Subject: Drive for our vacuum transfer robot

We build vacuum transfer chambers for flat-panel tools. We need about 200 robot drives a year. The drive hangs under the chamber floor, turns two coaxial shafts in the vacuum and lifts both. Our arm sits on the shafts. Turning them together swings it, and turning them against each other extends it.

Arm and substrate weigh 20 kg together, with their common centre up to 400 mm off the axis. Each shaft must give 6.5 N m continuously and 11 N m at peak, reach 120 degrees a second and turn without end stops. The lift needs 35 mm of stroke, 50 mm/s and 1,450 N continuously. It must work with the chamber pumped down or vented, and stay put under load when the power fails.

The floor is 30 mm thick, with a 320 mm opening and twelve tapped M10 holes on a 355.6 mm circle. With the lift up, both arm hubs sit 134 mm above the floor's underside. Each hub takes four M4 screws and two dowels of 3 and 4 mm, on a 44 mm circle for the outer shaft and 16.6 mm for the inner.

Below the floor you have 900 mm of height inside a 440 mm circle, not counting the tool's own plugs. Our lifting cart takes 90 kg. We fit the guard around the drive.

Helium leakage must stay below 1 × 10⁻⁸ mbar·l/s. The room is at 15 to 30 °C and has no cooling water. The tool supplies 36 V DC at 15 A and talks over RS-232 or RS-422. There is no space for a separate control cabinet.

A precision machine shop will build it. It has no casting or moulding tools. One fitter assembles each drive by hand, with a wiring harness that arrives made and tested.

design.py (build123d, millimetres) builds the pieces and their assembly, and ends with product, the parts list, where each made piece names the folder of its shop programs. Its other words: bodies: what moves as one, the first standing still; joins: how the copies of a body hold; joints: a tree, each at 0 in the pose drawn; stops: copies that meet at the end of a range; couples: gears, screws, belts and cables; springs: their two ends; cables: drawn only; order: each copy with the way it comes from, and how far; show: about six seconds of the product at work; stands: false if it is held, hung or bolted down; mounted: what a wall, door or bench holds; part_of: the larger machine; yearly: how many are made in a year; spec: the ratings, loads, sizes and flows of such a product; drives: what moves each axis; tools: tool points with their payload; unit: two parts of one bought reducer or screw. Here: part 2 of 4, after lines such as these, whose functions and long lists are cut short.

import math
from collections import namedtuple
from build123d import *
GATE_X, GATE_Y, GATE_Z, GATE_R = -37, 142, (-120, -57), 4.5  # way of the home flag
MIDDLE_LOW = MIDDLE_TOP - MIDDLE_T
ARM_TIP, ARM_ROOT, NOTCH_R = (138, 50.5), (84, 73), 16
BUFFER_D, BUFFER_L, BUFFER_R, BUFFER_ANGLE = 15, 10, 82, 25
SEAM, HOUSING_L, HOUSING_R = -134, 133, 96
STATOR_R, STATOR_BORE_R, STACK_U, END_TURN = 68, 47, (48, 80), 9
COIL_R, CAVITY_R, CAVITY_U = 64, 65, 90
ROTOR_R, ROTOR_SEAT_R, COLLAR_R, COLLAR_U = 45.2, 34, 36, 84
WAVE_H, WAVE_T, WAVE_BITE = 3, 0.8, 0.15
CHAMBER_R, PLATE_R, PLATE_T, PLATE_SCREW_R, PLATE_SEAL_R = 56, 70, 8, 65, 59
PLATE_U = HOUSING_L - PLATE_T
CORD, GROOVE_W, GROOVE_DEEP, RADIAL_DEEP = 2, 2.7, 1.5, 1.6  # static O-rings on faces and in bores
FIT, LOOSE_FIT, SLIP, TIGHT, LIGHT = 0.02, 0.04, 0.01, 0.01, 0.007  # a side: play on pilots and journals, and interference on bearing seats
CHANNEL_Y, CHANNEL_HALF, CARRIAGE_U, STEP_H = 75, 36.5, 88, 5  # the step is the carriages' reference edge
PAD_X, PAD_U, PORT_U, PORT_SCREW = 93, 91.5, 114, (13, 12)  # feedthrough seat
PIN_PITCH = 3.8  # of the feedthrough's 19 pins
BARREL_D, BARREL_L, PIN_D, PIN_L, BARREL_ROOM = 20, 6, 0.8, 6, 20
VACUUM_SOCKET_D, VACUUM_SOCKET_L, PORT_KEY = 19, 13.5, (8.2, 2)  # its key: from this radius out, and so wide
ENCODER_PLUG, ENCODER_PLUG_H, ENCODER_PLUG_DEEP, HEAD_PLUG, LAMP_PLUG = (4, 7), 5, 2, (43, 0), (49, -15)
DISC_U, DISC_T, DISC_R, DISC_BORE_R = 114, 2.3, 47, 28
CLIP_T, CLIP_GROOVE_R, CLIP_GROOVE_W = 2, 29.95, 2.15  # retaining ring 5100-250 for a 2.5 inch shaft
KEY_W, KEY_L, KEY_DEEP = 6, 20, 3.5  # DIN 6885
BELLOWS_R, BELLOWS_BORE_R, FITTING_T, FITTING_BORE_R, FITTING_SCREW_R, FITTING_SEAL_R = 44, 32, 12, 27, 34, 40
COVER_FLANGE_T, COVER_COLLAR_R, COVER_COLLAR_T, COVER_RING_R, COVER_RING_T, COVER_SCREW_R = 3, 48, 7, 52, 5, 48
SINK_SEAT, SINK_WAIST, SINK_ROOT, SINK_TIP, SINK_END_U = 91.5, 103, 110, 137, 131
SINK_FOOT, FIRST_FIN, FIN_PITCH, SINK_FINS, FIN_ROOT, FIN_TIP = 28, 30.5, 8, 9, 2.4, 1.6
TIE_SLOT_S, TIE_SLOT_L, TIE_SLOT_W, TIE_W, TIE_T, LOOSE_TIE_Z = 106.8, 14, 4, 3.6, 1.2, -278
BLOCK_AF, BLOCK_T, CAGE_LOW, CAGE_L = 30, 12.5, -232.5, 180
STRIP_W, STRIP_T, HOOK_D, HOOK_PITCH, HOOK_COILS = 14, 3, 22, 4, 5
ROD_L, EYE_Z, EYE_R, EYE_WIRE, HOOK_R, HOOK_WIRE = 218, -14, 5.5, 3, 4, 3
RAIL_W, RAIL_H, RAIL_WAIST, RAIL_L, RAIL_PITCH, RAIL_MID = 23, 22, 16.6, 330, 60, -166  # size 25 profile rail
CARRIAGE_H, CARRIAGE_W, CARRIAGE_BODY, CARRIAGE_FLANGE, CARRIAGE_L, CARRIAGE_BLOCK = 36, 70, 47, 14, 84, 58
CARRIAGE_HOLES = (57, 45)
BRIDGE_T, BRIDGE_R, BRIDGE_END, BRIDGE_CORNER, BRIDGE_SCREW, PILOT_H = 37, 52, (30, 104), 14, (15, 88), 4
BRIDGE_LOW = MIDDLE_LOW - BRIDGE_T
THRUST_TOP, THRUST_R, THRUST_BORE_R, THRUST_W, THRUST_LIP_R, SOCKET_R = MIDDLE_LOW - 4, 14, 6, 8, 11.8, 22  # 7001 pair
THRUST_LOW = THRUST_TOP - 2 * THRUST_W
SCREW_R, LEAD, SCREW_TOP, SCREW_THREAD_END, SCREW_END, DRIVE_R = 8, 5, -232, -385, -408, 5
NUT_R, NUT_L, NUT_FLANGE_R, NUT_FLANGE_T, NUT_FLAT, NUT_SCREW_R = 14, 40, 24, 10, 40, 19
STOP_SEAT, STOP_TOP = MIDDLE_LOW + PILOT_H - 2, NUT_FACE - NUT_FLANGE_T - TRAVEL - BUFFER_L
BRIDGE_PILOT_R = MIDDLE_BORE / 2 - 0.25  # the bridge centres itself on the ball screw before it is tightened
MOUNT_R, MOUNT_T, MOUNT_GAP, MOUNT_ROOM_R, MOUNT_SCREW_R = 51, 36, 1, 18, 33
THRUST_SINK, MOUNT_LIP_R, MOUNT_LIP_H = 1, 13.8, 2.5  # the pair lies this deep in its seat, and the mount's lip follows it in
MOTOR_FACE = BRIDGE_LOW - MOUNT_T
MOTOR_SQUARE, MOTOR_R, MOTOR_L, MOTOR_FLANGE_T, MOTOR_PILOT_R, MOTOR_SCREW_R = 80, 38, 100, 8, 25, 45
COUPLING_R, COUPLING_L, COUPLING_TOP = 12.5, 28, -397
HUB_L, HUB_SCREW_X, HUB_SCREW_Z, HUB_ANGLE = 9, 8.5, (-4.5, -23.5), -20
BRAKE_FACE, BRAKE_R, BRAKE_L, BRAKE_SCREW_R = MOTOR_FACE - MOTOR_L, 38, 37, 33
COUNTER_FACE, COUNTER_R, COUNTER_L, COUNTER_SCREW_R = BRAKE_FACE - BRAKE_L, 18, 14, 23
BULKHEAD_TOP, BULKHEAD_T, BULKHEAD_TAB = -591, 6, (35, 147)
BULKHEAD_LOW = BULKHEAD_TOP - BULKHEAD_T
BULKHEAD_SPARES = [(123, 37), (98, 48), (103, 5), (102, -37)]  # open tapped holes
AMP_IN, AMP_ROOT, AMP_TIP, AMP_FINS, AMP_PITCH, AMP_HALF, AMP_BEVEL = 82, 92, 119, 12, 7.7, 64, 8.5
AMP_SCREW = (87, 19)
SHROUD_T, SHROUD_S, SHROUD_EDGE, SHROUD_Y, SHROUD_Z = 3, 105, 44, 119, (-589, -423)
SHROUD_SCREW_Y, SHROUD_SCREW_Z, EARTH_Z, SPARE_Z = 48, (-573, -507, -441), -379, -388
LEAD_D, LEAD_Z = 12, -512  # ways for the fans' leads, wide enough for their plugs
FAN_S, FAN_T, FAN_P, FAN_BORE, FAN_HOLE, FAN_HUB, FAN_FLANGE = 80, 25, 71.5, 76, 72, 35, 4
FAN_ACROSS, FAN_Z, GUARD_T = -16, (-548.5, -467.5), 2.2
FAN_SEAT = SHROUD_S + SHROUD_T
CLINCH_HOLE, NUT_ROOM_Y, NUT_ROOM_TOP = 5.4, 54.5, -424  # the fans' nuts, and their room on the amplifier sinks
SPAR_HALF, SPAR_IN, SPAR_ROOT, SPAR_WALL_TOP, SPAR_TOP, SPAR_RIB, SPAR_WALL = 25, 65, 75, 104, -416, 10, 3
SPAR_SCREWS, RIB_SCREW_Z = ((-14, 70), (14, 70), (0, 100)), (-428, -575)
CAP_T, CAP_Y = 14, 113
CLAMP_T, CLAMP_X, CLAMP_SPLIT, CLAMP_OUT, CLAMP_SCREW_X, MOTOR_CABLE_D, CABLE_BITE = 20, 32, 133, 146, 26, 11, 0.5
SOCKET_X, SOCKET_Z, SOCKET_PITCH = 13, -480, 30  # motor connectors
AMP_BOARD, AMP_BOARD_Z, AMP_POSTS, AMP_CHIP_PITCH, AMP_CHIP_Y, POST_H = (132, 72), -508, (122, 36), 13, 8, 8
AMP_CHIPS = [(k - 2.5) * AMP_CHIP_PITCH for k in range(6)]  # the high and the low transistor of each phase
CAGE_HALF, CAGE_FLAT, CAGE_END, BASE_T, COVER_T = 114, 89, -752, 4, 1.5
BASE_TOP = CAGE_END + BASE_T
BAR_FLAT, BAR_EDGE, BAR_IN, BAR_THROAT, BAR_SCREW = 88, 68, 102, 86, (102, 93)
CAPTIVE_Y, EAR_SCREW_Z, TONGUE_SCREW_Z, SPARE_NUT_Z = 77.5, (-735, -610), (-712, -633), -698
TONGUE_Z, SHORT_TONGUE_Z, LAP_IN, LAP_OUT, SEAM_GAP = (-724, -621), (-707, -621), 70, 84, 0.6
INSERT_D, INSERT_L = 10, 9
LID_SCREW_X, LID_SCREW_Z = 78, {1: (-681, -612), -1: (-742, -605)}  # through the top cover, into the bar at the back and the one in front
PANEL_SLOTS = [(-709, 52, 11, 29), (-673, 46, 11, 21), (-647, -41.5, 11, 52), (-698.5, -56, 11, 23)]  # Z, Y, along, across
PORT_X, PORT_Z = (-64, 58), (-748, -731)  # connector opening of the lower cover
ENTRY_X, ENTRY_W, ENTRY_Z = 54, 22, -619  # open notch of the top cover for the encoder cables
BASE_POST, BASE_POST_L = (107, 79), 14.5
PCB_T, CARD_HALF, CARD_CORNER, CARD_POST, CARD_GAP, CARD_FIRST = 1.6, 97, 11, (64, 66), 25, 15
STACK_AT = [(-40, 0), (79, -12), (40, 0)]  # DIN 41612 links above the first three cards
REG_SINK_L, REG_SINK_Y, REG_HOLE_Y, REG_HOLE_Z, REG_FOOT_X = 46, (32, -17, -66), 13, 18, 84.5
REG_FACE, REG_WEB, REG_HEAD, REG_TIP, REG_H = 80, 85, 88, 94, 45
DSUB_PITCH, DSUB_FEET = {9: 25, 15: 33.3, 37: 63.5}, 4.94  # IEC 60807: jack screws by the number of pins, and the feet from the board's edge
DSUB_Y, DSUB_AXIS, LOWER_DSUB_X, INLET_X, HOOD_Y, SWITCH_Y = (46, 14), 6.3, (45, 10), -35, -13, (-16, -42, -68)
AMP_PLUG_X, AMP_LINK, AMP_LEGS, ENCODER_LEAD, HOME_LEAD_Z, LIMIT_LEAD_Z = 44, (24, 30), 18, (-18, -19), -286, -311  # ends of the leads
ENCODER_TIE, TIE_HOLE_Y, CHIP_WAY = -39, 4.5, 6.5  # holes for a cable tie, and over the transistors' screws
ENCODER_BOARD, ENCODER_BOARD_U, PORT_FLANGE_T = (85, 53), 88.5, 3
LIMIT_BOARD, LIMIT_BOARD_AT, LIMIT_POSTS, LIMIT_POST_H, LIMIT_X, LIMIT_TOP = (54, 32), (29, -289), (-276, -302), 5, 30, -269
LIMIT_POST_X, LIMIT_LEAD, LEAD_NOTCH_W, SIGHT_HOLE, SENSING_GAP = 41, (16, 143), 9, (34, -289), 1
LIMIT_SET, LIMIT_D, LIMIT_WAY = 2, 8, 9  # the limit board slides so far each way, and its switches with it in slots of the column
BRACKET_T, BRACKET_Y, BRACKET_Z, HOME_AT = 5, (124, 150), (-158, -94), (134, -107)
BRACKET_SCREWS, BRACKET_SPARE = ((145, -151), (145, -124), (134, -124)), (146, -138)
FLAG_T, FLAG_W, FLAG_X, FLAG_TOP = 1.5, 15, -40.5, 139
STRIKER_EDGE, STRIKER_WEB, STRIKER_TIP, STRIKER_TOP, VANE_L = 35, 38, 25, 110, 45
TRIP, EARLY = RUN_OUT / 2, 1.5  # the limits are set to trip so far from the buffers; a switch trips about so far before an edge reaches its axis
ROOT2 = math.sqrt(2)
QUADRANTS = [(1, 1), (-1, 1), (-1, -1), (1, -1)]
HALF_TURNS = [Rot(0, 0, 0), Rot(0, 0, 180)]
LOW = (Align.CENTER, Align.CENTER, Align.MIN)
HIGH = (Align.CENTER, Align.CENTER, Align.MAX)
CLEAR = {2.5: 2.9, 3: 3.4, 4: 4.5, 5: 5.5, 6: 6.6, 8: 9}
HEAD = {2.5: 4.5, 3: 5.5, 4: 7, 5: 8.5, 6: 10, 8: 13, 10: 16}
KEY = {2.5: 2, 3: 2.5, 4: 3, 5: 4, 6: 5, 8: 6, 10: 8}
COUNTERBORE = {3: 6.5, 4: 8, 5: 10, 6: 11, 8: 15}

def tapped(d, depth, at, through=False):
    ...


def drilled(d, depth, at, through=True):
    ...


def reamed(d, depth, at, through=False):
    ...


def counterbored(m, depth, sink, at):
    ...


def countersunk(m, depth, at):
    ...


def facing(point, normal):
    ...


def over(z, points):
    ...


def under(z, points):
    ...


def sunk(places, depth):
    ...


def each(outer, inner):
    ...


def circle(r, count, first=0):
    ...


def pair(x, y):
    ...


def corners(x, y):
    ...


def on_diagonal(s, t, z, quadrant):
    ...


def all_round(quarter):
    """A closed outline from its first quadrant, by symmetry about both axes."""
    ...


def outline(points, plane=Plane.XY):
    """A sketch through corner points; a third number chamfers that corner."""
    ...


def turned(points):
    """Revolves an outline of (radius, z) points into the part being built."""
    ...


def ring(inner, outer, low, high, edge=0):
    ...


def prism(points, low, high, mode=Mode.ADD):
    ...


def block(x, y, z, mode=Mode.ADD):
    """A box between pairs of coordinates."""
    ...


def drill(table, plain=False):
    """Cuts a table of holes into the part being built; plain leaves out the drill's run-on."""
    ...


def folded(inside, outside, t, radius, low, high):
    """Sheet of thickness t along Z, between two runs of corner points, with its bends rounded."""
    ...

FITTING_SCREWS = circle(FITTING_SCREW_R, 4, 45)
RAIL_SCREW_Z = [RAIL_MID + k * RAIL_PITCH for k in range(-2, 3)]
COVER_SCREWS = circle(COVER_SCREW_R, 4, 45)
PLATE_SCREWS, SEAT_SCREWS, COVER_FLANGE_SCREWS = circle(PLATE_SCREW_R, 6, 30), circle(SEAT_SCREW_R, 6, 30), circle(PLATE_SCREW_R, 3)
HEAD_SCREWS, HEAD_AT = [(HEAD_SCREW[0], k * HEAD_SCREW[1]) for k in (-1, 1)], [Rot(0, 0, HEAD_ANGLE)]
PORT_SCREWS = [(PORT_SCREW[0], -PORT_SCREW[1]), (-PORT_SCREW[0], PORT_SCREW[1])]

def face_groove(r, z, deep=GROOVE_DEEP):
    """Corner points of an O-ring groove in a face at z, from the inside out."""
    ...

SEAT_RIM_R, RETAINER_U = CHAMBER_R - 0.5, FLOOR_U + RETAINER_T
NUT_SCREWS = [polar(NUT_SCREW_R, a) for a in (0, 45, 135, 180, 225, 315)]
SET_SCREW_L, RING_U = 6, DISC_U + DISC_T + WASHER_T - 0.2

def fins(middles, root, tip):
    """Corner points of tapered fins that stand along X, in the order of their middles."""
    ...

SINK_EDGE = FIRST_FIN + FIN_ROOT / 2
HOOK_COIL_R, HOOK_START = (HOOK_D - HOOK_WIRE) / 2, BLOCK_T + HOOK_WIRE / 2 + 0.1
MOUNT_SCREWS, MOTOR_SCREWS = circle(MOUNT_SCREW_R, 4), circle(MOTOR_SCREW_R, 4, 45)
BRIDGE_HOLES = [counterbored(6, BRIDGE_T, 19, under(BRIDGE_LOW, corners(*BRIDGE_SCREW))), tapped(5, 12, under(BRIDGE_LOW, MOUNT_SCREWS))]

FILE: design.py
def make_bearing_bridge():
    with BuildPart() as bridge:
        with BuildSketch(Plane.XY.offset(BRIDGE_LOW)) as shape:
            add(outline(all_round([(BRIDGE_R, BRIDGE_R / 2), BRIDGE_END])))
            fillet(shape.vertices(), BRIDGE_CORNER)
        extrude(amount=BRIDGE_T)
        turned([(0, MIDDLE_LOW), (BRIDGE_PILOT_R, MIDDLE_LOW), (BRIDGE_PILOT_R, MIDDLE_LOW + PILOT_H, 0.8), (0, MIDDLE_LOW + PILOT_H)])
        revolve(outline([(0, BRIDGE_LOW), (SOCKET_R + FIT + 0.5, BRIDGE_LOW), (SOCKET_R + FIT, BRIDGE_LOW + 0.5), (SOCKET_R + FIT, THRUST_LOW - THRUST_SINK),
                         (THRUST_R, THRUST_LOW - THRUST_SINK, 0.5), (THRUST_R, THRUST_TOP), (THRUST_LIP_R, THRUST_TOP), (THRUST_LIP_R, STOP_SEAT), (THRUST_R + FIT, STOP_SEAT),
                         (THRUST_R + FIT, MIDDLE_LOW + PILOT_H), (0, MIDDLE_LOW + PILOT_H)], Plane.XZ), Axis.Z, mode=Mode.SUBTRACT)
        drill(BRIDGE_HOLES)
    return bridge.part


STOP_R = (SCREW_R + 1, THRUST_R)


def make_buffer_seat():
    with BuildPart() as seat:
        turned(ring(*STOP_R, STOP_SEAT, STOP_TOP, 0.3))
    return seat.part


COUPLING_AT = Pos(0, 0, COUPLING_TOP) * Rot(0, 0, HUB_ANGLE)
MOUNT_HOLES = [
    counterbored(5, MOUNT_T, 16, under(MOTOR_FACE, MOUNT_SCREWS)),
    tapped(5, 13, under(MOTOR_FACE, MOTOR_SCREWS)),
    drilled(8, MOUNT_R - 10, [COUPLING_AT * facing((HUB_SCREW_X, MOUNT_R, z), (0, 1, 0)) for z in HUB_SCREW_Z]),  # for the key of the coupling
]


def make_motor_mount():  # its lip clamps the thrust bearings; flange and nose stay clear of the bridge even if the pair is 0.5 narrow
    nose = THRUST_LOW - MOUNT_LIP_H
    with BuildPart() as mount:
        turned([(THRUST_LIP_R, THRUST_LOW), (MOUNT_LIP_R, THRUST_LOW, 0.3), (MOUNT_LIP_R, nose), (SOCKET_R, nose, 0.8), (SOCKET_R, BRIDGE_LOW - MOUNT_GAP), (MOUNT_R, BRIDGE_LOW - MOUNT_GAP, 0.5), (MOUNT_R, MOTOR_FACE, 0.5),
                (MOTOR_PILOT_R + FIT, MOTOR_FACE, 0.5), (MOTOR_PILOT_R + FIT, MOTOR_FACE + 3), (MOUNT_ROOM_R, MOTOR_FACE + 3),
                (MOUNT_ROOM_R, BRIDGE_LOW), (THRUST_LIP_R, BRIDGE_LOW)])
        drill(MOUNT_HOLES)
    return mount.part


BRACKET_HOLES = [
    drilled(CLEAR[3], BRACKET_T, over(BRACKET_T, [(z, y) for y, z in (*BRACKET_SCREWS, BRACKET_SPARE)])),
    tapped(8, BRACKET_T, over(BRACKET_T, [HOME_AT[::-1]]), through=True),
]


def make_sensor_bracket():
    with BuildPart() as bracket:
        block(BRACKET_Z, BRACKET_Y, (0, BRACKET_T))
        drill(BRACKET_HOLES)
    return bracket.part


FLANGE_FACE = CHANNEL_Y + CARRIAGE_FLANGE
FLAG_TOE = -CARRIAGE_BODY / 2 - 0.3


def flag_run(t):
    return [(FLAG_TOE, FLANGE_FACE + FLAG_T - t), (FLAG_X - t, FLANGE_FACE + FLAG_T - t), (FLAG_X - t, FLAG_TOP)]


FLAG_HOLES = [drilled(CLEAR[6], FLAG_T, [facing((-CARRIAGE_HOLES[0] / 2, FLANGE_FACE + FLAG_T, 0), (0, 1, 0))])]


def make_home_flag():
    with BuildPart() as flag:
        folded(flag_run(0), flag_run(FLAG_T), FLAG_T, FLAG_T, -FLAG_W / 2, FLAG_W / 2)
        drill(FLAG_HOLES)
    return flag.part


STRIKER_Z = SEAM - CARRIAGE_U + CARRIAGE_HOLES[1] / 2
STRIKER_FOOT = (HEAD[6] / 2 + 2.5 - CARRIAGE_HOLES[1], 9)  # it lies along the carriage's body, and ends short of the next screw
VANE_EDGE = LIMIT_TOP + TRIP + EARLY - STRIKER_Z
STRIKER_HOLES = [drilled(CLEAR[6], FLAG_T, [facing((CARRIAGE_HOLES[0] / 2, FLANGE_FACE + FLAG_T, 0), (0, 1, 0))])]


def striker_run(t):
    foot, toe = FLANGE_FACE + FLAG_T - t, STRIKER_TOP - FLAG_T + t
    return [(-FLAG_TOE, foot), (STRIKER_WEB + t, foot), (STRIKER_WEB + t, toe), (STRIKER_TIP, toe)]


def make_limit_striker():  # its vane leaves the upper switch at the top, and reaches the lower one at the bottom
    with BuildPart() as striker:
        folded(striker_run(0), striker_run(FLAG_T), FLAG_T, FLAG_T, VANE_EDGE, VANE_EDGE + VANE_L)
        block((-FLAG_TOE, STRIKER_WEB + FLAG_T), (FLANGE_FACE, FLANGE_FACE + 3 * FLAG_T), (VANE_EDGE, STRIKER_FOOT[0]), Mode.SUBTRACT)
        block((-FLAG_TOE, STRIKER_EDGE), (FLANGE_FACE, FLANGE_FACE + FLAG_T), STRIKER_FOOT)
        drill(STRIKER_HOLES)
    return striker.part


# ---------------------------------------------------------------- cooling section
AMP_BOARD_POSTS = corners(AMP_POSTS[0] / 2, AMP_POSTS[1] / 2)
AMP_CHIP_SCREWS = [(x, AMP_CHIP_Y) for x in AMP_CHIPS]
SINK_AMP = Plane((AMP_IN, 0, AMP_BOARD_Z), x_dir=(0, 0, 1), z_dir=(-1, 0, 0)).location
SPAR_AMP = Plane((0, SPAR_IN, AMP_BOARD_Z), x_dir=(0, 0, 1), z_dir=(0, -1, 0)).location
AMP_FIN_Y = [(k - (AMP_FINS - 1) / 2) * AMP_PITCH for k in range(AMP_FINS)]
WING = [(AMP_ROOT, AMP_HALF - AMP_BEVEL), (AMP_ROOT - AMP_BEVEL, AMP_HALF), (AMP_IN, AMP_HALF)]
AMP_SECTION = fins(AMP_FIN_Y, AMP_ROOT, AMP_TIP) + WING + [(x, -y) for x, y in reversed(WING)]
AMP_ENDS = [(AMP_SCREW[0], k * AMP_SCREW[1]) for k in (1, -1)]


def amplifier_holes(seat):
    return tapped(3, 6.5, each([seat], over(0, AMP_BOARD_POSTS + AMP_CHIP_SCREWS)))


AMP_SINK_HOLES = [
    tapped(5, 13, over(MIDDLE_LOW, AMP_ENDS) + under(BULKHEAD_TOP, AMP_ENDS)),
    tapped(4, AMP_ROOT - AMP_IN, [facing((AMP_ROOT, k * SHROUD_SCREW_Y, z), (1, 0, 0)) for k in (1, -1) for z in (*SHROUD_SCREW_Z, EARTH_Z, SPARE_Z)], through=True),
    amplifier_holes(SINK_AMP),
]


def make_amplifier_sink():
    with BuildPart() as sink:
        prism(AMP_SECTION, BULKHEAD_TOP, MIDDLE_LOW)
        with BuildSketch(Plane.YZ.offset(AMP_IN)):
            for side, edge in ((1, Align.MIN), (-1, Align.MAX)):
                with Locations((side * NUT_ROOM_Y, NUT_ROOM_TOP)):
                    RectangleRounded(AMP_HALF, MIDDLE_LOW - BULKHEAD_TOP, GATE_R, align=(edge, Align.MAX))
        extrude(amount=AMP_ROOT - AMP_IN, mode=Mode.SUBTRACT)
        drill(AMP_SINK_HOLES)
    return sink.part


SPAR_SIDE = [(SPAR_HALF, SPAR_IN), (SPAR_HALF, SPAR_WALL_TOP), (SPAR_HALF - SPAR_WALL, SPAR_WALL_TOP), (SPAR_HALF - SPAR_WALL - 1, SPAR_ROOT), (SPAR_RIB / 2, SPAR_ROOT), (SPAR_RIB / 2, SHROUD_Y)]
SPAR_SECTION = SPAR_SIDE + [(-x, y) for x, y in reversed(SPAR_SIDE)]
RIB_SCREWS = [facing((0, SHROUD_Y, z), (0, 1, 0)) for z in RIB_SCREW_Z]
SPAR_HOLES = [tapped(4, 12, over(SPAR_TOP, SPAR_SCREWS) + under(BULKHEAD_TOP, SPAR_SCREWS)), tapped(4, 9, RIB_SCREWS), amplifier_holes(SPAR_AMP)]


def make_spar():  # the upper one cools the lift amplifier
    with BuildPart() as spar:
        prism(SPAR_SECTION, BULKHEAD_TOP, SPAR_TOP)
        drill(SPAR_HOLES)
    return spar.part


CAP_HOLES = [counterbored(4, CAP_T, 4.5, over(CAP_T, SPAR_SCREWS))]


def make_spar_cap():
    with BuildPart() as cap:
        block((-SPAR_HALF, SPAR_HALF), (SPAR_IN - 1, CAP_Y), (0, CAP_T))
        drill(CAP_HOLES)
    return cap.part


CLAMP_SCREWS = [facing((x, CLAMP_OUT, CLAMP_T / 2), (0, 1, 0)) for x in (-CLAMP_SCREW_X, CLAMP_SCREW_X)]
CLAMP_HOLES = [counterbored(4, CLAMP_T, 10.5, over(CLAMP_T, SPAR_SCREWS)), tapped(4, 13, sunk(CLAMP_SCREWS, CLAMP_OUT - CLAMP_SPLIT))]
CLAMP_CAP_HOLES = [counterbored(4, CLAMP_OUT - CLAMP_SPLIT, 4.5, CLAMP_SCREWS)]


def cable_beds():
    with Locations(*over(0, pair(SOCKET_X, CLAMP_SPLIT))):
        Cylinder(MOTOR_CABLE_D / 2 - CABLE_BITE, CLAMP_T, align=LOW, mode=Mode.SUBTRACT)


def make_cable_clamp():
    with BuildPart() as clamp:
        block((-CLAMP_X, CLAMP_X), (SPAR_IN - 1, CLAMP_SPLIT), (0, CLAMP_T))
        cable_beds()
        drill(CLAMP_HOLES)
    return clamp.part


def make_clamp_cap():
    with BuildPart() as cap:
        block((-CLAMP_X, CLAMP_X), (CLAMP_SPLIT, CLAMP_OUT), (0, CLAMP_T))
        cable_beds()
        drill(CLAMP_CAP_HOLES)
    return cap.part


TOP_QUADRANTS = QUADRANTS[:2]
FAN_SEATS = [on_diagonal(FAN_SEAT, FAN_ACROSS, z, q) for q in TOP_QUADRANTS for z in FAN_Z]
FAN_CORNERS = corners(FAN_P / 2, FAN_P / 2)
SHROUD_SCREWS = [facing((k * (AMP_ROOT + SHROUD_T), SHROUD_SCREW_Y, z), (k, 0, 0)) for k in (1, -1) for z in SHROUD_SCREW_Z] + sunk(RIB_SCREWS, -SHROUD_T)
SOCKET_SEATS = [Plane((x, SHROUD_Y + SHROUD_T, SOCKET_Z), x_dir=(0, 0, 1), z_dir=(0, 1, 0)).location for x in (-SOCKET_X, SOCKET_X)]
SOCKET_SCREWS = pair(SOCKET_PITCH / 2, 0)
LEAD_HOLES = [facing((x, SHROUD_Y + SHROUD_T, LEAD_Z), (0, 1, 0)) for x in (-SOCKET_X, SOCKET_X)]
SHROUD_CUTS = [drilled(FAN_HOLE, SHROUD_T, FAN_SEATS), drilled(13, SHROUD_T, SOCKET_SEATS), drilled(LEAD_D, SHROUD_T, LEAD_HOLES)]
SHROUD_HOLES = [drilled(CLEAR[4], SHROUD_T, SHROUD_SCREWS), drilled(CLINCH_HOLE, SHROUD_T, each(FAN_SEATS, over(0, FAN_CORNERS))),
                tapped(3, SHROUD_T, each(SOCKET_SEATS, over(0, SOCKET_SCREWS)), through=True)]


def shroud_run(t):
    x, reach, y = AMP_ROOT + t, (SHROUD_S + t) * ROOT2, SHROUD_Y + t
    side = [(x, SHROUD_EDGE), (x, reach - x), (reach - y, y)]
    return side + [(-x, y) for x, y in reversed(side)]


def make_fan_shroud():
    with BuildPart() as shroud:
        folded(shroud_run(0), shroud_run(SHROUD_T), SHROUD_T, SHROUD_T, *SHROUD_Z)
        drill(SHROUD_CUTS + SHROUD_HOLES)
    return shroud.part


# ---------------------------------------------------------------- card cage
COVER_OUT = CAGE_HALF + COVER_T
BAR_ENDS = [BAR_SCREW, BAR_SCREW[::-1]]
BAR_SCREWS = [p for x, y in BAR_ENDS for p in corners(x, y)]
SPAR_ENDS = [(k * x, k * y) for k in (1, -1) for x, y in SPAR_SCREWS]
CHANNEL_HOLE = (14, 88)
HARNESS_D, CHANNEL_D, HARNESS_HOLES = 24, 16, pair(64, 8) + corners(62, 58) + [(0, 48)]

BULKHEAD_HOLES = [
    countersunk(5, BULKHEAD_T, under(BULKHEAD_LOW, corners(*AMP_SCREW))),  # flush screws into the amplifier sinks
    countersunk(4, BULKHEAD_T, under(BULKHEAD_LOW, SPAR_ENDS)),
    countersunk(4, BULKHEAD_T, over(BULKHEAD_TOP, BAR_SCREWS)),
    tapped(4, BULKHEAD_T, each(HALF_TURNS, under(BULKHEAD_LOW, BULKHEAD_SPARES)), through=True),
]


def make_bulkhead():
    flat = CAGE_FLAT + 1
    with BuildPart() as plate:
        prism(all_round([ARM_TIP, (COVER_OUT, 76), (COVER_OUT, flat), (flat, COVER_OUT), (72, COVER_OUT), BULKHEAD_TAB]), BULKHEAD_LOW, BULKHEAD_TOP)
        drill([drilled(HARNESS_D, BULKHEAD_T, over(BULKHEAD_TOP, HARNESS_HOLES)), drilled(CHANNEL_D, BULKHEAD_T, over(BULKHEAD_TOP, corners(*CHANNEL_HOLE)))] + BULKHEAD_HOLES)
    return plate.part


BAR_LEG = [(BAR_IN, BAR_THROAT), (BAR_IN, BAR_EDGE), (CAGE_HALF, BAR_EDGE), (CAGE_HALF, BAR_FLAT)]
BAR_SECTION = BAR_LEG + [(y, x) for x, y in reversed(BAR_LEG)]


def on_back(stations, out=CAGE_HALF, y=CAPTIVE_Y):
    return [facing((out, y, z), (1, 0, 0)) for z in stations]


BAR_NUTS = on_back(EAR_SCREW_Z + TONGUE_SCREW_Z + (SPARE_NUT_Z,))


def bar_holes(side):
    """side: 1 for the bar at +X +Y, -1 for its mirror image at +X -Y."""
    ends, post = [(x, side * y) for x, y in BAR_ENDS], [(BASE_POST[0], side * BASE_POST[1])]
    return [reamed(INSERT_D, CAGE_HALF - BAR_IN, [Pos(0, (side - 1) * CAPTIVE_Y, 0) * p for p in BAR_NUTS], through=True),
            tapped(4, 10, over(BULKHEAD_LOW, ends) + under(BASE_TOP, ends)),
            tapped(5, 10.5, under(BASE_TOP, post), through=True),  # it runs out into the first nut's seat
            tapped(4, CAGE_HALF - BAR_IN, [facing((LID_SCREW_X, side * CAGE_HALF, z), (0, side, 0)) for z in LID_SCREW_Z[side]], through=True)]


def cage_bar(side):
    with BuildPart() as bar:
        prism([(x, side * y) for x, y in BAR_SECTION], BASE_TOP, BULKHEAD_LOW)
        drill(bar_holes(side))
    return bar.part


def make_cage_bar():
    return cage_bar(1)


def make_mirrored_bar():
    return cage_bar(-1)


COVER_Z = (CAGE_END, BULKHEAD_LOW - 1)
SHORT_TONGUE_SCREW_Z = (SPARE_NUT_Z, TONGUE_SCREW_Z[1])
LID_SCREWS = [facing((side * LID_SCREW_X, COVER_OUT, z), (0, 1, 0)) for side, stations in LID_SCREW_Z.items() for z in stations]


def cover_seats(tongue_screws):
    return on_back(tongue_screws, COVER_OUT) + [facing((-COVER_OUT, CAPTIVE_Y, z), (-1, 0, 0)) for z in EAR_SCREW_Z]


def cover_run(t):
    out, flat = CAGE_HALF + t, CAGE_FLAT + t * (ROOT2 - 1)
    side = [(out, LAP_IN), (out, flat), (flat, out)]
    return side + [(-x, y) for x, y in reversed(side)]


def entry_notch(width):
    """The outline of the encoder cables' notch, across the top cover's middle surface."""
    with BuildSketch(Plane.XZ.offset(-CAGE_HALF - COVER_T / 2), mode=Mode.PRIVATE) as notch:
        with Locations((ENTRY_X, ENTRY_Z)):
            Circle(width / 2)
            Rectangle(width, COVER_Z[1] - ENTRY_Z, align=(Align.CENTER, Align.MIN))
    return notch.sketch


def cover(tongue, tongue_screws, ports):
    """Half of the cage's skin, with a tongue on one leg and two ears on the other."""
    with BuildPart() as skin:
        folded(cover_run(0), cover_run(COVER_T), COVER_T, COVER_T, *COVER_Z)
        for ends in ((COVER_Z[0], tongue[0]), (tongue[1], COVER_Z[1])):
            block((CAGE_HALF, COVER_OUT), (LAP_IN, LAP_OUT), ends, Mode.SUBTRACT)
        block((-COVER_OUT, -CAGE_HALF), (LAP_IN, LAP_OUT), TONGUE_Z, Mode.SUBTRACT)
        if ports:
            block(PORT_X, (CAGE_HALF, COVER_OUT), PORT_Z, Mode.SUBTRACT)
        else:
            extrude(entry_notch(ENTRY_W), amount=COVER_T, both=True, mode=Mode.SUBTRACT)
            drill([drilled(CLEAR[4], COVER_T, LID_SCREWS)])
        drill([drilled(CLEAR[5], COVER_T, cover_seats(tongue_screws))])
    return skin.part


def make_top_cover():
    return cover(SHORT_TONGUE_Z, SHORT_TONGUE_SCREW_Z, False)


def make_port_cover():
    return cover(TONGUE_Z, TONGUE_SCREW_Z, True)


PANEL_SCREWS = [(z, -CAPTIVE_Y) for z in EAR_SCREW_Z] + [(z, CAPTIVE_Y) for z in TONGUE_SCREW_Z]


def make_front_panel():  # it locks between the two covers; its x is the drive's Z
    (a, b), (c, d), near, far, g = COVER_Z, TONGUE_Z, LAP_IN - SEAM_GAP, LAP_OUT - SEAM_GAP, SEAM_GAP
    with BuildPart() as sheet:
        prism([(a, -far), (c - g, -far), (c - g, -near), (d + g, -near), (d + g, -far), (b, -far),
               (b, near), (d - g, near), (d - g, far), (c + g, far), (c + g, near), (a, near)], 0, COVER_T)
        for z, y, along, across in PANEL_SLOTS:
            with Locations((z, y)):
                Box(along, across, COVER_T, align=LOW, mode=Mode.SUBTRACT)
        drill([drilled(CLEAR[5], COVER_T, over(COVER_T, PANEL_SCREWS))])
    return sheet.part


BASE_POSTS = [p for p in corners(*BASE_POST) if p[0] > 0 or p[1] < 0]
BASE_HOLES = [
    drilled(CLEAR[4], BASE_T, under(CAGE_END, BAR_SCREWS)),
    countersunk(4, BASE_T, under(CAGE_END, corners(*CARD_POST))),
    drilled(CLEAR[5], BASE_T, under(CAGE_END, BASE_POSTS)),
]


def make_base_plate():
    with BuildPart() as plate:
        prism(all_round([(CAGE_HALF, BAR_FLAT), (BAR_FLAT, CAGE_HALF)]), CAGE_END, BASE_TOP)
        drill(BASE_HOLES)
    return plate.part


def make_base_post():
    with BuildPart() as post:
        turned([(CLEAR[5] / 2, 0), (5.7, 0), (5.7, 6), (6.7, 9.5), (6.7, 11.5), (5.5, BASE_POST_L), (CLEAR[5] / 2, BASE_POST_L)])
    return post.part


REG_FINS = [REG_H - FIN_ROOT / 2 - 4.4 * k for k in range(4, -1, -1)]
REG_SECTION = [(REG_FACE, 0), (REG_HEAD + 1, 0), (REG_HEAD + 1, 9), (REG_WEB, 11), (REG_WEB, 21), *fins(REG_FINS, REG_HEAD, REG_TIP), (REG_FACE, REG_H)]
REG_FEET = [(REG_FOOT_X, k * REG_HOLE_Y) for k in (1, -1)]
REG_SEATS = [Plane((REG_FACE, k * REG_HOLE_Y, REG_HOLE_Z), x_dir=(0, -1, 0), z_dir=(-1, 0, 0)).location for k in (1, -1)]
REG_HOLES = [tapped(3, 7, under(0, REG_FEET)), tapped(3, REG_WEB - REG_FACE, REG_SEATS, through=True)]


def make_regulator_sink():
    with BuildPart() as sink:
        extrude(outline(REG_SECTION, Plane.XZ), amount=REG_SINK_L / 2, both=True)
        drill(REG_HOLES)
    return sink.part


# ---------------------------------------------------------------- bare circuit boards
CARD_OUTLINE = all_round([(CARD_HALF, CARD_HALF - CARD_CORNER), (CARD_HALF - CARD_CORNER, CARD_HALF)])
CARD_HOLES = [(x, y, 4.3) for x, y in corners(*CARD_POST)]


def stack_feet(links, side):
    """Holes for the feet of stack connectors; side is -1 on a card that faces the base plate."""
    return [(x, side * y + dy, 2.85) for x, y in links for dy in (-45, 45)]


def dsub_feet(pins, *alongs):
    return [(CARD_HALF - DSUB_FEET, along + k * DSUB_PITCH[pins] / 2, 3.2) for along in alongs for k in (-1, 1)]


SERIAL_FEET = dsub_feet(9, *[-y for y in DSUB_Y])
SWITCH_X = CARD_HALF - 5
SWITCH_FEET = [(SWITCH_X, dy - y, 1.5) for y in SWITCH_Y for dy in (-4.1, 4.1)]
IO_FEET = stack_feet(STACK_AT[:1], -1) + SERIAL_FEET + [(-y, x, d) for x, y, d in dsub_feet(9, *[-x for x in LOWER_DSUB_X]) + dsub_feet(15, -INLET_X)]
POWER_HOLES = CARD_HOLES + [(x, y + at, 3.2) for at in REG_SINK_Y for x, y in REG_FEET]
ENCODER_HOLES = [(x + PORT_U - ENCODER_BOARD_U, y, 3.2) for x, y in PORT_SCREWS]
ENCODER_WAYS = [(ENCODER_TIE, ENCODER_LEAD[1] + k * TIE_HOLE_Y, 2.5) for k in (-1, 1)]
AMPLIFIER_WAYS = [(x, y, CHIP_WAY) for x, y in AMP_CHIP_SCREWS]
AMPLIFIER_HOLES = [(x, y, 3.2) for x, y in AMP_BOARD_POSTS]
LIMIT_SLOTS = [(z - LIMIT_BOARD_AT[1], LIMIT_POST_X - LIMIT_BOARD_AT[0], 3.2) for z in LIMIT_POSTS]


def oblong(size):
    return corners(size[0] / 2, size[1] / 2)


def board(edge, holes):
    with BuildPart() as bare:
        prism(edge, 0, PCB_T)
        drill([drilled(d, PCB_T, over(PCB_T, [(x, y)])) for x, y, d in holes])
    return bare.part


def make_power_board():
    return board(CARD_OUTLINE, POWER_HOLES + stack_feet(STACK_AT[2:], 1))


def make_motion_board():
    return board(CARD_OUTLINE, CARD_HOLES + stack_feet(STACK_AT[1:], 1) + dsub_feet(37, HOOD_Y))


def make_supervisor_board():
    return board(CARD_OUTLINE, CARD_HOLES + stack_feet(STACK_AT[:2], -1) + SERIAL_FEET + SWITCH_FEET)


def make_io_board():
    return board(CARD_OUTLINE, CARD_HOLES + IO_FEET)


def make_encoder_board():
    return board(oblong(ENCODER_BOARD), ENCODER_HOLES + ENCODER_WAYS)


def make_amplifier_board():
    return board(oblong(AMP_BOARD), AMPLIFIER_HOLES + AMPLIFIER_WAYS)


def make_limit_board():
    with BuildPart() as bare:
        prism(oblong(LIMIT_BOARD), 0, PCB_T)
        with BuildSketch():  # slots for setting the limits
            for x, y, width in LIMIT_SLOTS:
                with Locations((x, y)):
                    SlotCenterToCenter(2 * LIMIT_SET, width)
        extrude(amount=PCB_T, mode=Mode.SUBTRACT)
    return bare.part


# ---------------------------------------------------------------- bought: fasteners and seals
def shank(d, length):
    return [(0, -length), (d / 2, -length, min(0.12 * d, 0.6))]


def hex_socket(d, top, depth):
    prism(circle(d / math.sqrt(3), 6), top - depth, top, Mode.SUBTRACT)


def vent(d, length):
    """A vacuum screw's bore, which empties the hole under its tip, and the cross hole that empties the room round its shank."""
    Cylinder(d / 8, 2 * length, mode=Mode.SUBTRACT)
    with Locations((0, 0, -d)):
        Cylinder(d / 10, d, rotation=(90, 0, 0), mode=Mode.SUBTRACT)


def make_cap_screw(d, length, vented=False):  # ISO 4762
    with BuildPart() as screw:
        turned([*shank(d, length), (d / 2, 0), (HEAD[d] / 2, 0), (HEAD[d] / 2, d, 0.1 * d), (0, d)])
        hex_socket(KEY[d], d, 0.55 * d)
        if vented:
            vent(d, length)
    return screw.part


def make_flat_screw(d, length, vented=False):  # ISO 10642
    with BuildPart() as screw:
        turned([*shank(d, length), (d / 2, -0.62 * d), (1.12 * d, 0), (0, 0)])
        hex_socket({3: 2, 4: 2.5, 5: 3}[d], 0, 0.44 * d)
        if vented:
            vent(d, length)
    return screw.part


def make_captive_screw():
    with BuildPart() as screw:
        turned([*shank(5, 9), (2.5, 0), (5.5, 0), (5.5, 3), (6.4, 3), (6.4, 10, 0.8), (4.6, 10), (4.6, 9.5), (4.2, 9.5), (3, 10.6), (0, 11)])
        with Locations((0, 0, 11)):
            for angle in (0, 90):
                Box(5.5, 1.2, 3, rotation=(0, 0, angle), align=HIGH, mode=Mode.SUBTRACT)
    return screw.part


def make_insert_nut():
    with BuildPart() as nut:
        turned([(2.5, -INSERT_L), (INSERT_D / 2, -INSERT_L, 0.5), (INSERT_D / 2, 0, 0.4), (2.5, 0, 0.7)])
    return nut.part


def make_nut(d, flats, height):
    with BuildPart() as nut:
        prism(circle(flats / math.sqrt(3), 6), 0, height)
        revolve(outline(ring(d / 2, flats * 0.59, 0, height, flats * 0.08)[1:3] + [(d / 2, height), (d / 2, 0)], Plane.XZ), Axis.Z, mode=Mode.INTERSECT)
    return nut.part


LOCK_NUT_R, LOCK_NUT_T = 10.5, 7.6


def make_lock_nut():  # GUK 12 x 1
    with BuildPart() as nut:
        turned(ring(THRUST_BORE_R, LOCK_NUT_R, 0, LOCK_NUT_T, 0.5))
        with PolarLocations(LOCK_NUT_R, 4):
            Box(3, 3, LOCK_NUT_T, align=LOW, mode=Mode.SUBTRACT)
    return nut.part


def make_clinch_nut():
    with BuildPart() as nut:
        turned([(2, -0.9), (CLINCH_HOLE / 2, -0.9), (CLINCH_HOLE / 2, 0), (3.95, 0), (3.95, 2), (2, 2)])
    return nut.part


def make_set_screw():  # ISO 4026
    with BuildPart() as screw:
        turned([*shank(3, SET_SCREW_L), (1.5, 0), (0, 0)])
        hex_socket(1.5, 0, 2)
    return screw.part


def make_standoff(d, flats, height, stud):
    with BuildPart() as post:
        prism(circle(flats / math.sqrt(3), 6), 0, height)
        if stud:
            turned([*shank(d, stud), (d / 2, 0), (0, 0)])
        drill(standoff_holes(d, height, stud), plain=True)
    return post.part


def standoff_holes(d, height, stud):
    return [tapped(d, min(height - 1, 9) if stud else height, [Pos(0, 0, height)])]


def make_round(inner, outer, low, high, edge=0):
    """A plain turned standard part: washer, dowel, rod, bearing ring."""
    with BuildPart() as part:
        turned(ring(inner, outer, low, high, edge))
    return part.part


def make_o_ring(r, cord=CORD):
    with BuildPart() as seal:
        Torus(r, cord / 2)
    return seal.part


def make_wave_spring(inner, outer, waves):
    rise = (WAVE_H - WAVE_T) / 2 + WAVE_BITE
    rims = [Edge.make_spline([(*at, (WAVE_H - WAVE_T) / 2 + rise * math.cos(k * math.pi / 4)) for k, at in enumerate(circle(r, 8 * waves))], periodic=True,
                             parameters=list(range(8 * waves + 1))) for r in (inner, outer)]
    with BuildPart() as spring:
        add(Solid.extrude(Face.make_surface_from_curves(*rims), (0, 0, WAVE_T)))
    return spring.part


def make_grease_nipple():  # DIN 3405
    with BuildPart() as nipple:
        prism(circle(7 / math.sqrt(3), 6), 0, 3)
        turned([*shank(6, 5), (3, 0), (0, 0)])
        revolve(outline([(0, 1), (2.5, 3), (0, 3)], Plane.XZ), Axis.Z, mode=Mode.SUBTRACT)
    return nipple.part


def make_spring_washer():  # DIN 6796 M10
    with BuildPart() as washer:
        turned([(5.25, 0), (9, 0), (11.5, 0.5), (11.5, 2.3), (9, 3), (5.25, 3)])
    return washer.part


def make_buffer(height):
    with BuildPart() as buffer:
        turned([*shank(4, 8), (2, 0), (BUFFER_D / 2, 0), (BUFFER_D / 2, height, 1.5), (0, height)])
    return buffer.part


def make_grommet():
    r, bore, lip, low = LEAD_D / 2, LEAD_D / 2 - 1.5, LEAD_D / 2 + 1.2, -SHROUD_T
    with BuildPart() as grommet:
        turned([(bore, low - 1.5), (lip, low - 1.5, 0.8), (lip, low), (r, low), (r, 0), (lip, 0), (lip, 1.5, 0.8), (bore, 1.5)])
    return grommet.part


def make_notch_trim():
    with BuildPart() as trim:
        extrude(entry_notch(ENTRY_W + 5), amount=COVER_T / 2 + 1, both=True)
        extrude(entry_notch(ENTRY_W + 5) - entry_notch(ENTRY_W), amount=COVER_T / 2 - 0.1, both=True, mode=Mode.SUBTRACT)
        extrude(entry_notch(ENTRY_W - 2), amount=COVER_T / 2 + 1, both=True, mode=Mode.SUBTRACT)
    return trim.part


def make_cable_bush(d):  # two fingers snap behind the bulkhead
    r, low, finger = d / 2 - 0.05, -BULKHEAD_T - 0.1, 2.5
    with BuildPart() as bush:
        turned([(r - 0.8, -BULKHEAD_T), (r, -BULKHEAD_T), (r, 0), (r + 1.5, 0), (r + 1.5, 1.5, 0.5), (r - 0.8, 1.5, 0.5)])
        for side in (1, -1):
            block((-finger - 0.8, finger + 0.8), (0, side * d), (-BULKHEAD_T, 0), Mode.SUBTRACT)
            section = outline([(side * y, z) for y, z in ((r - 0.8, 0), (r - 0.8, low - 2), (r - 0.2, low - 2), (r + 0.55, low), (r, low), (r, 0))], Plane.YZ)
            sweep_angle = math.degrees(2 * finger / r)
            revolve(Rot(0, 0, -sweep_angle / 2) * section, Axis.Z, sweep_angle)
    return bush.part


def make_circlip():
    with BuildPart() as clip:
        with BuildSketch():
            with Locations((0, 1.2)):
                Circle(CLIP_GROOVE_R + 4.8)
            with Locations(*pair(4.8, -CLIP_GROOVE_R - 3.2)):
                Circle(3.3)
                Circle(1.5, mode=Mode.SUBTRACT)
            Circle(CLIP_GROOVE_R, mode=Mode.SUBTRACT)
            Rectangle(3.4, 2 * ROTOR_R, align=(Align.CENTER, Align.MAX), mode=Mode.SUBTRACT)
        extrude(amount=CLIP_T)
    return clip.part


def make_key(length, width):
    with BuildPart() as key:
        with BuildSketch():
            SlotOverall(length, width)
        extrude(amount=width)
    return key.part


def make_screw_eye():
    with BuildPart() as eye:
        turned([(0, EYE_Z + EYE_R), (EYE_WIRE / 2 - 0.1, EYE_Z + EYE_R), (EYE_WIRE / 2 - 0.1, -3), (3.8, -3), (3.8, 0), (2, 0), (2, 8, 0.5), (0, 8)])
        with Locations((0, 0, EYE_Z)):
            Torus(EYE_R, EYE_WIRE / 2, rotation=(0, 90, 0))
    return eye.part


def make_hook_spring():  # one wire: open coils on the hook block's plug, and a hook in the screw eye
    bow = EYE_Z - EYE_R + (EYE_WIRE + HOOK_WIRE) / 2 - HOOK_R - (CAGE_LOW + CAGE_L - BLOCK_T)
    with BuildPart() as hook:
        with BuildLine():
            coils = Helix(HOOK_PITCH, HOOK_COILS * HOOK_PITCH, HOOK_COIL_R, center=(0, 0, HOOK_START))
            Spline(coils @ 1, (0, HOOK_R, bow), tangents=(coils % 1, (0, 0, 1)), tangent_scalars=(1.2, 1.2))
            with BuildLine(Plane.YZ):
                CenterArc((0, bow), HOOK_R, 0, 155)
        with BuildSketch(Plane(coils @ 0, z_dir=coils % 0)):
            Circle(HOOK_WIRE / 2)
        sweep()
    return hook.part


CABLE_T, CABLE_S = SINK_EDGE + MOTOR_CABLE_D / 2, (129, 117)


def make_cable_tie():
    """A closed strap round both motor cables and the heat sink's first fin."""
    r, root = MOTOR_CABLE_D / 2 - CABLE_BITE, TIE_SLOT_S + TIE_SLOT_W / 2  # it bites into the jackets
    with BuildPart() as tie:
        with BuildSketch(mode=Mode.PRIVATE) as bundle:
            with Locations((sum(CABLE_S) / 2, CABLE_T)):
                SlotCenterToCenter(CABLE_S[0] - CABLE_S[1], 2 * r)
            add(outline([(root, SINK_EDGE - FIN_ROOT), (SINK_TIP, SINK_EDGE - FIN_ROOT), (SINK_TIP, SINK_EDGE), (CABLE_S[0] + r - 1, CABLE_T), (CABLE_S[1] - r + 1, CABLE_T), (root, SINK_EDGE)]))
        with BuildSketch():
            add(offset(bundle.sketch, TIE_T, mode=Mode.PRIVATE))
            add(bundle.sketch, mode=Mode.SUBTRACT)
        extrude(amount=TIE_W / 2, both=True)
        block((CABLE_S[1], CABLE_S[1] + 6), (CABLE_T + r + 0.3, CABLE_T + r + 4.5), (-3, 3))
    return tie.part


# ---------------------------------------------------------------- bought: motors, bearings, bellows, encoders
def make_stator():
    slots, low, high = 18, STACK_U[0] - END_TURN, STACK_U[1] + END_TURN
    with BuildPart() as stator:
        turned(ring(STATOR_BORE_R, STATOR_R, *STACK_U, 0.6))
        with BuildSketch(Plane.YZ.offset(STATOR_BORE_R + 2), mode=Mode.PRIVATE) as coil:
            with Locations((0, (low + high) / 2)):
                RectangleRounded(16.4, high - low, 6)
        one = extrude(coil.sketch, amount=COIL_R - STATOR_BORE_R - 2.6, mode=Mode.PRIVATE)
        with PolarLocations(0, slots):
            add(one)
    return stator.part


def make_rotor():
    with BuildPart() as rotor:
        turned(ring(ROTOR_SEAT_R, ROTOR_R, *STACK_U, 0.6))
        block((-KEY_W / 2 - FIT, KEY_W / 2 + FIT), (0, ROTOR_SEAT_R + 2.8), STACK_U, Mode.SUBTRACT)
    return rotor.part


def make_race(bore, outside, width, outer):
    """One ring of a ball bearing; the outer one takes in the balls, which run in the inner one's raceway."""
    split, deep = bore + (outside - bore) / 3, (outside - bore) / 10
    raceway = lambda r: [(r, 0.25 * width), (r - deep, 0.35 * width), (r - deep, 0.65 * width), (r, 0.75 * width)]
    with BuildPart() as race:
        if outer:
            land, balls = outside - (outside - bore) / 3, split + 0.04
            turned([(balls, 0.6), (land, 0.6), (land, 0), (outside, 0, 0.45), (outside, width, 0.45), (land, width), (land, width - 0.6), (balls, width - 0.6), *raceway(balls)[::-1]])
        else:
            turned([(bore, 0, 0.45), (split, 0), *raceway(split), (split, width), (bore, width, 0.45)])
    return race.part


def make_bellows(bore, outside, length, waves):
    step = length / waves
    run = lambda crest, root: [((root, crest)[k % 2], k * step / 2) for k in range(2 * waves + 1)]
    with BuildPart() as bellows:
        turned(run(outside, outside - 4) + [(bore, length), (bore, 0)])  # diaphragms
    return bellows.part


FITTING_HOLES = [tapped(4, 7.1, under(0, FITTING_SCREWS))]  # 2.2 of wall stays under the drill's point


def make_bellows_fitting():
    with BuildPart() as fitting:
        turned([(FITTING_BORE_R, 0), *face_groove(FITTING_SEAL_R, 0), (BELLOWS_R, 0, 0.5), (BELLOWS_R, FITTING_T), (FITTING_BORE_R, FITTING_T)])
        drill(FITTING_HOLES)
    return fitting.part


def make_bellows_flange():  # it has screws of its own, so that the bellows can be pushed down to grease the ball nut
    with BuildPart() as flange:
        turned([(BELLOWS_BORE_R, 0), (PLATE_R, 0), (PLATE_R, COVER_FLANGE_T), (COVER_COLLAR_R, COVER_FLANGE_T), (COVER_COLLAR_R, COVER_COLLAR_T), (BELLOWS_BORE_R, COVER_COLLAR_T)])
        with BuildSketch():  # notches round the heads of the cup's screws
            with PolarLocations(PLATE_R, len(PLATE_SCREWS), 30):
                SlotCenterToCenter(2 * (PLATE_R - PLATE_SCREW_R), COUNTERBORE[4])
        extrude(amount=COVER_FLANGE_T, mode=Mode.SUBTRACT)
        drill([drilled(CLEAR[4], COVER_FLANGE_T, over(COVER_FLANGE_T, COVER_FLANGE_SCREWS))])
    return flange.part


COVER_RING_HOLES = [tapped(4, COVER_RING_T, under(0, COVER_SCREWS), through=True)]


def make_bellows_ring():
    with BuildPart() as end:
        turned(ring(BELLOWS_BORE_R, COVER_RING_R, 0, COVER_RING_T))
        drill(COVER_RING_HOLES)
    return end.part


def encoder_block(low, high, inner):
    block((inner, CHAMBER_R - 2.2), (-11, 11), (low, high))


LAMP_U, HEAD_U = DISC_U - 1, (DISC_U + DISC_T + 0.7, 121.5)
HEAD_JACK, LAMP_JACK = Pos(*HEAD_PLUG, HEAD_U[1] - ENCODER_PLUG_DEEP), Pos(*LAMP_PLUG, LAMP_U - ENCODER_PLUG_DEEP)


def make_encoder_plug():  # a cut corner is its key
    keyed, *plain = oblong(ENCODER_PLUG)
    with BuildPart() as plug:
        prism([(*keyed, 1.2), *plain], 0, ENCODER_PLUG_H)
    return plug.part


def make_encoder_lamp():
    jack, (x, y) = LAMP_JACK * make_encoder_plug(), LAMP_PLUG
    with BuildPart() as lamp:
        encoder_block(RETAINER_U, LAMP_U, DISC_R - 9)
        encoder_block(RETAINER_U, HEAD_U[0], DISC_R + 1)
        block((x - 3, x + 3), (y - 4.5, 0), (RETAINER_U, LAMP_U))
        add(jack, mode=Mode.SUBTRACT)
        drill([drilled(CLEAR[2.5], 20, over(PLATE_U, HEAD_SCREWS))])
    return lamp.part


def make_read_head():
    jack = HEAD_JACK * make_encoder_plug()
    with BuildPart() as head:
        encoder_block(*HEAD_U, DISC_R - 9)
        add(jack, mode=Mode.SUBTRACT)
        drill([drilled(CLEAR[2.5], 20, over(PLATE_U, HEAD_SCREWS))])
    return head.part


PORT_SEAL_R, PORT_FLANGE_R = 12.5, 15.5
PORT_PINS = [(0, 0)] + circle(PIN_PITCH, 6) + circle(PIN_PITCH * math.sqrt(3), 6, 30) + circle(2 * PIN_PITCH, 6)


def port_contacts(play, mode):
    """The pins on a feedthrough's vacuum side, and the key that leads them in."""
    inner, width = PORT_KEY[0] - play, PORT_KEY[1] + 2 * play
    with Locations(*under(-BARREL_L, PORT_PINS)):
        Cylinder(PIN_D / 2, PIN_L + 5 * play, align=LOW, mode=mode)
    with Locations(Pos(0, 0, -BARREL_L) * Rot(0, 0, 30) * Pos(inner, 0, 0)):
        Box(VACUUM_SOCKET_D / 2 + play - inner, width, PIN_L + 1 + 5 * play, align=(Align.MIN, Align.CENTER, Align.MAX), mode=mode)


def make_vacuum_socket():  # the floor of the housing's pocket keeps it on the pins
    with BuildPart() as socket:
        turned([(0, -BARREL_L), (VACUUM_SOCKET_D / 2, -BARREL_L, 0.3), (VACUUM_SOCKET_D / 2, -BARREL_L - VACUUM_SOCKET_L, 1), (0, -BARREL_L - VACUUM_SOCKET_L)])
        port_contacts(0.1, Mode.SUBTRACT)
    return socket.part


def make_feedthrough():
    barrel, top = BARREL_D / 2 - 0.2, PORT_FLANGE_T + POST_H
    with BuildPart() as port:
        turned([(0, -BARREL_L), (barrel, -BARREL_L, 0.5), (barrel, 0), *face_groove(PORT_SEAL_R, 0), (PORT_FLANGE_R, 0), (PORT_FLANGE_R, PORT_FLANGE_T),
                (barrel, PORT_FLANGE_T), (barrel, top), (0, top)])
        port_contacts(0, Mode.ADD)
        with BuildSketch():
            SlotCenterPoint((0, 0), PORT_SCREWS[0], 8)
            Circle(PORT_FLANGE_R - 0.5, mode=Mode.SUBTRACT)
        extrude(amount=PORT_FLANGE_T)
        drill([drilled(CLEAR[3], PORT_FLANGE_T, over(PORT_FLANGE_T, PORT_SCREWS))])
    return port.part


def rail_section(play):
    w, n, h = RAIL_W / 2 + play, RAIL_WAIST / 2 + play, RAIL_H
    side = [(w, -play), (w, 0.45 * h), (n, 0.58 * h), (n, 0.68 * h), (w, 0.8 * h), (w, 0.95 * h + play), (w - 1, h + play)]
    return side + [(-x, y) for x, y in reversed(side)]


RAIL_HOLES = [tapped(6, 12, [facing((0, 0, z - RAIL_MID), (0, -1, 0)) for z in RAIL_SCREW_Z])]


def make_rail():
    with BuildPart() as rail:
        prism(rail_section(0), -RAIL_L / 2, RAIL_L / 2)
        drill(RAIL_HOLES, plain=True)
    return rail.part


def make_carriage():
    with BuildPart() as carriage:
        block((-CARRIAGE_W / 2, CARRIAGE_W / 2), (CARRIAGE_H - CARRIAGE_FLANGE, CARRIAGE_H), (-CARRIAGE_BLOCK / 2, CARRIAGE_BLOCK / 2))
        block((-CARRIAGE_BODY / 2, CARRIAGE_BODY / 2), (5.5, CARRIAGE_H - 1), (-CARRIAGE_L / 2, CARRIAGE_L / 2))
        prism(rail_section(0.08), -CARRIAGE_L / 2, CARRIAGE_L / 2, Mode.SUBTRACT)
        drill([drilled(CLEAR[6], CARRIAGE_FLANGE, [facing((x, CARRIAGE_H, z), (0, 1, 0)) for x, z in corners(CARRIAGE_HOLES[0] / 2, CARRIAGE_HOLES[1] / 2)])])
    return carriage.part

def make_ball_screw():
    with BuildPart() as screw:
        turned([(0, SCREW_END), (DRIVE_R, SCREW_END, 0.5), (DRIVE_R, SCREW_THREAD_END), (THRUST_BORE_R, SCREW_THREAD_END, 0.5), (THRUST_BORE_R, THRUST_TOP),
                (SCREW_R, THRUST_TOP), (SCREW_R, SCREW_TOP, 0.8), (0, SCREW_TOP)])
    return screw.part


NUT_HOLES = [tapped(6, 6, [facing((0, NUT_FLAT / 2, NUT_FLANGE_T / 2), (0, 1, 0))])]  # grease port


def make_ball_nut():
    with BuildPart() as nut:
        turned([(SCREW_R, -NUT_L), (NUT_R, -NUT_L, 0.8), (NUT_R, 0), (NUT_FLANGE_R, 0), (NUT_FLANGE_R, NUT_FLANGE_T), (SCREW_R, NUT_FLANGE_T)])
        Box(2 * NUT_FLANGE_R, NUT_FLAT, 2 * NUT_L, mode=Mode.INTERSECT)
        drill([drilled(CLEAR[5], NUT_FLANGE_T, over(NUT_FLANGE_T, NUT_SCREWS))] + NUT_HOLES, plain=True)
    return nut.part


COUPLING_HOLES = [counterbored(3, 11.5, 8.5, [facing((HUB_SCREW_X, 12, z), (0, 1, 0)) for z in HUB_SCREW_Z]),
                  tapped(3, 10, [facing((HUB_SCREW_X, -0.5, z), (0, 1, 0)) for z in HUB_SCREW_Z], through=True)]


def make_coupling():
    waist = [(COUPLING_R - (0, 2.5)[k % 2], -HUB_L - k) for k in range(11)]
    with BuildPart() as coupling:
        turned([(DRIVE_R, 0, 0.4), (COUPLING_R, 0, 0.5), *waist, (COUPLING_R, -COUPLING_L, 0.5), (DRIVE_R, -COUPLING_L, 0.4)])
        for ends in ((0, -HUB_L), (HUB_L - COUPLING_L, -COUPLING_L)):  # slits of the clamping hubs
            block((0, COUPLING_R), (-0.5, 0.5), ends, Mode.SUBTRACT)
        drill(COUPLING_HOLES)
    return coupling.part


BRAKE_SCREWS, COUNTER_SCREWS = circle(BRAKE_SCREW_R, 3, 90), circle(COUNTER_SCREW_R, 2)
LIFT_MOTOR_HOLES = [tapped(4, 10, under(-MOTOR_L, BRAKE_SCREWS))]
BRAKE_KEY = Plane((0, DRIVE_R - 1.8, -MOTOR_L - 12), x_dir=(0, 0, 1), z_dir=(0, 1, 0))


def make_lift_motor():
    with BuildPart() as motor:
        turned([(DRIVE_R + 0.05, 2.5), (MOTOR_PILOT_R, 2.5, 0.5), (MOTOR_PILOT_R, 0), (MOTOR_R, 0), (MOTOR_R, -MOTOR_L, 0.8), (DRIVE_R + 0.05, -MOTOR_L)])
        with BuildSketch():
            RectangleRounded(MOTOR_SQUARE, MOTOR_SQUARE, 10)
            Circle(MOTOR_PILOT_R, mode=Mode.SUBTRACT)
        extrude(amount=-MOTOR_FLANGE_T)
        drill([drilled(CLEAR[5], MOTOR_FLANGE_T, over(0, MOTOR_SCREWS))] + LIFT_MOTOR_HOLES, plain=True)
    return motor.part


def make_lift_motor_shaft():
    with BuildPart() as shaft:
        turned(ring(0, DRIVE_R, -MOTOR_L - BRAKE_L - COUNTER_L + 3, 17, 0.5))
        with BuildSketch(BRAKE_KEY):
            SlotOverall(12, 3)
        extrude(amount=3, mode=Mode.SUBTRACT)
    return shaft.part


BRAKE_HOLES = [tapped(3, 7, under(-BRAKE_L, COUNTER_SCREWS))]


def make_brake():
    with BuildPart() as brake:
        turned([(9.5, 0), (BRAKE_R, 0), (BRAKE_R, -5), (BRAKE_R - 1, -5), (BRAKE_R - 1, -14.6), (BRAKE_R, -14.6), (BRAKE_R, -BRAKE_L, 0.8), (9.5, -BRAKE_L),
                (9.5, -10.5), (29, -10.5), (29, -5), (9.5, -5)])
        drill([drilled(4.3, BRAKE_L, over(0, BRAKE_SCREWS))] + BRAKE_HOLES, plain=True)
    return brake.part


def make_brake_rotor():
    with BuildPart() as rotor:
        turned([(DRIVE_R + FIT, -5), (28.5, -5), (28.5, -10.5), (9, -10.5), (9, -19), (DRIVE_R + FIT, -19)])
        block((-1.5 - FIT, 1.5 + FIT), (0, DRIVE_R + 1.4), (-19, -5), Mode.SUBTRACT)
    return rotor.part


def make_lift_encoder():
    with BuildPart() as case:
        turned([(DRIVE_R + 1, 0), (COUNTER_R, 0), (COUNTER_R, -COUNTER_L, 1), (0, -COUNTER_L), (0, 2 - COUNTER_L), (COUNTER_R - 2, 2 - COUNTER_L), (COUNTER_R - 2, -2), (DRIVE_R + 1, -2)])
        with BuildSketch():
            SlotOverall(2 * COUNTER_SCREW_R + 9, 9)
            Circle(COUNTER_R - 1, mode=Mode.SUBTRACT)
        extrude(amount=-2.5)
        drill([drilled(CLEAR[3], 2.5, over(0, COUNTER_SCREWS))])
    return case.part


def make_lift_encoder_disc():
    with BuildPart() as disc:
        turned([(DRIVE_R, -2.1), (8, -2.1), (8, -6), (15, -6), (15, -7), (8, -7), (8, -10.5), (DRIVE_R, -10.5)])
    return disc.part
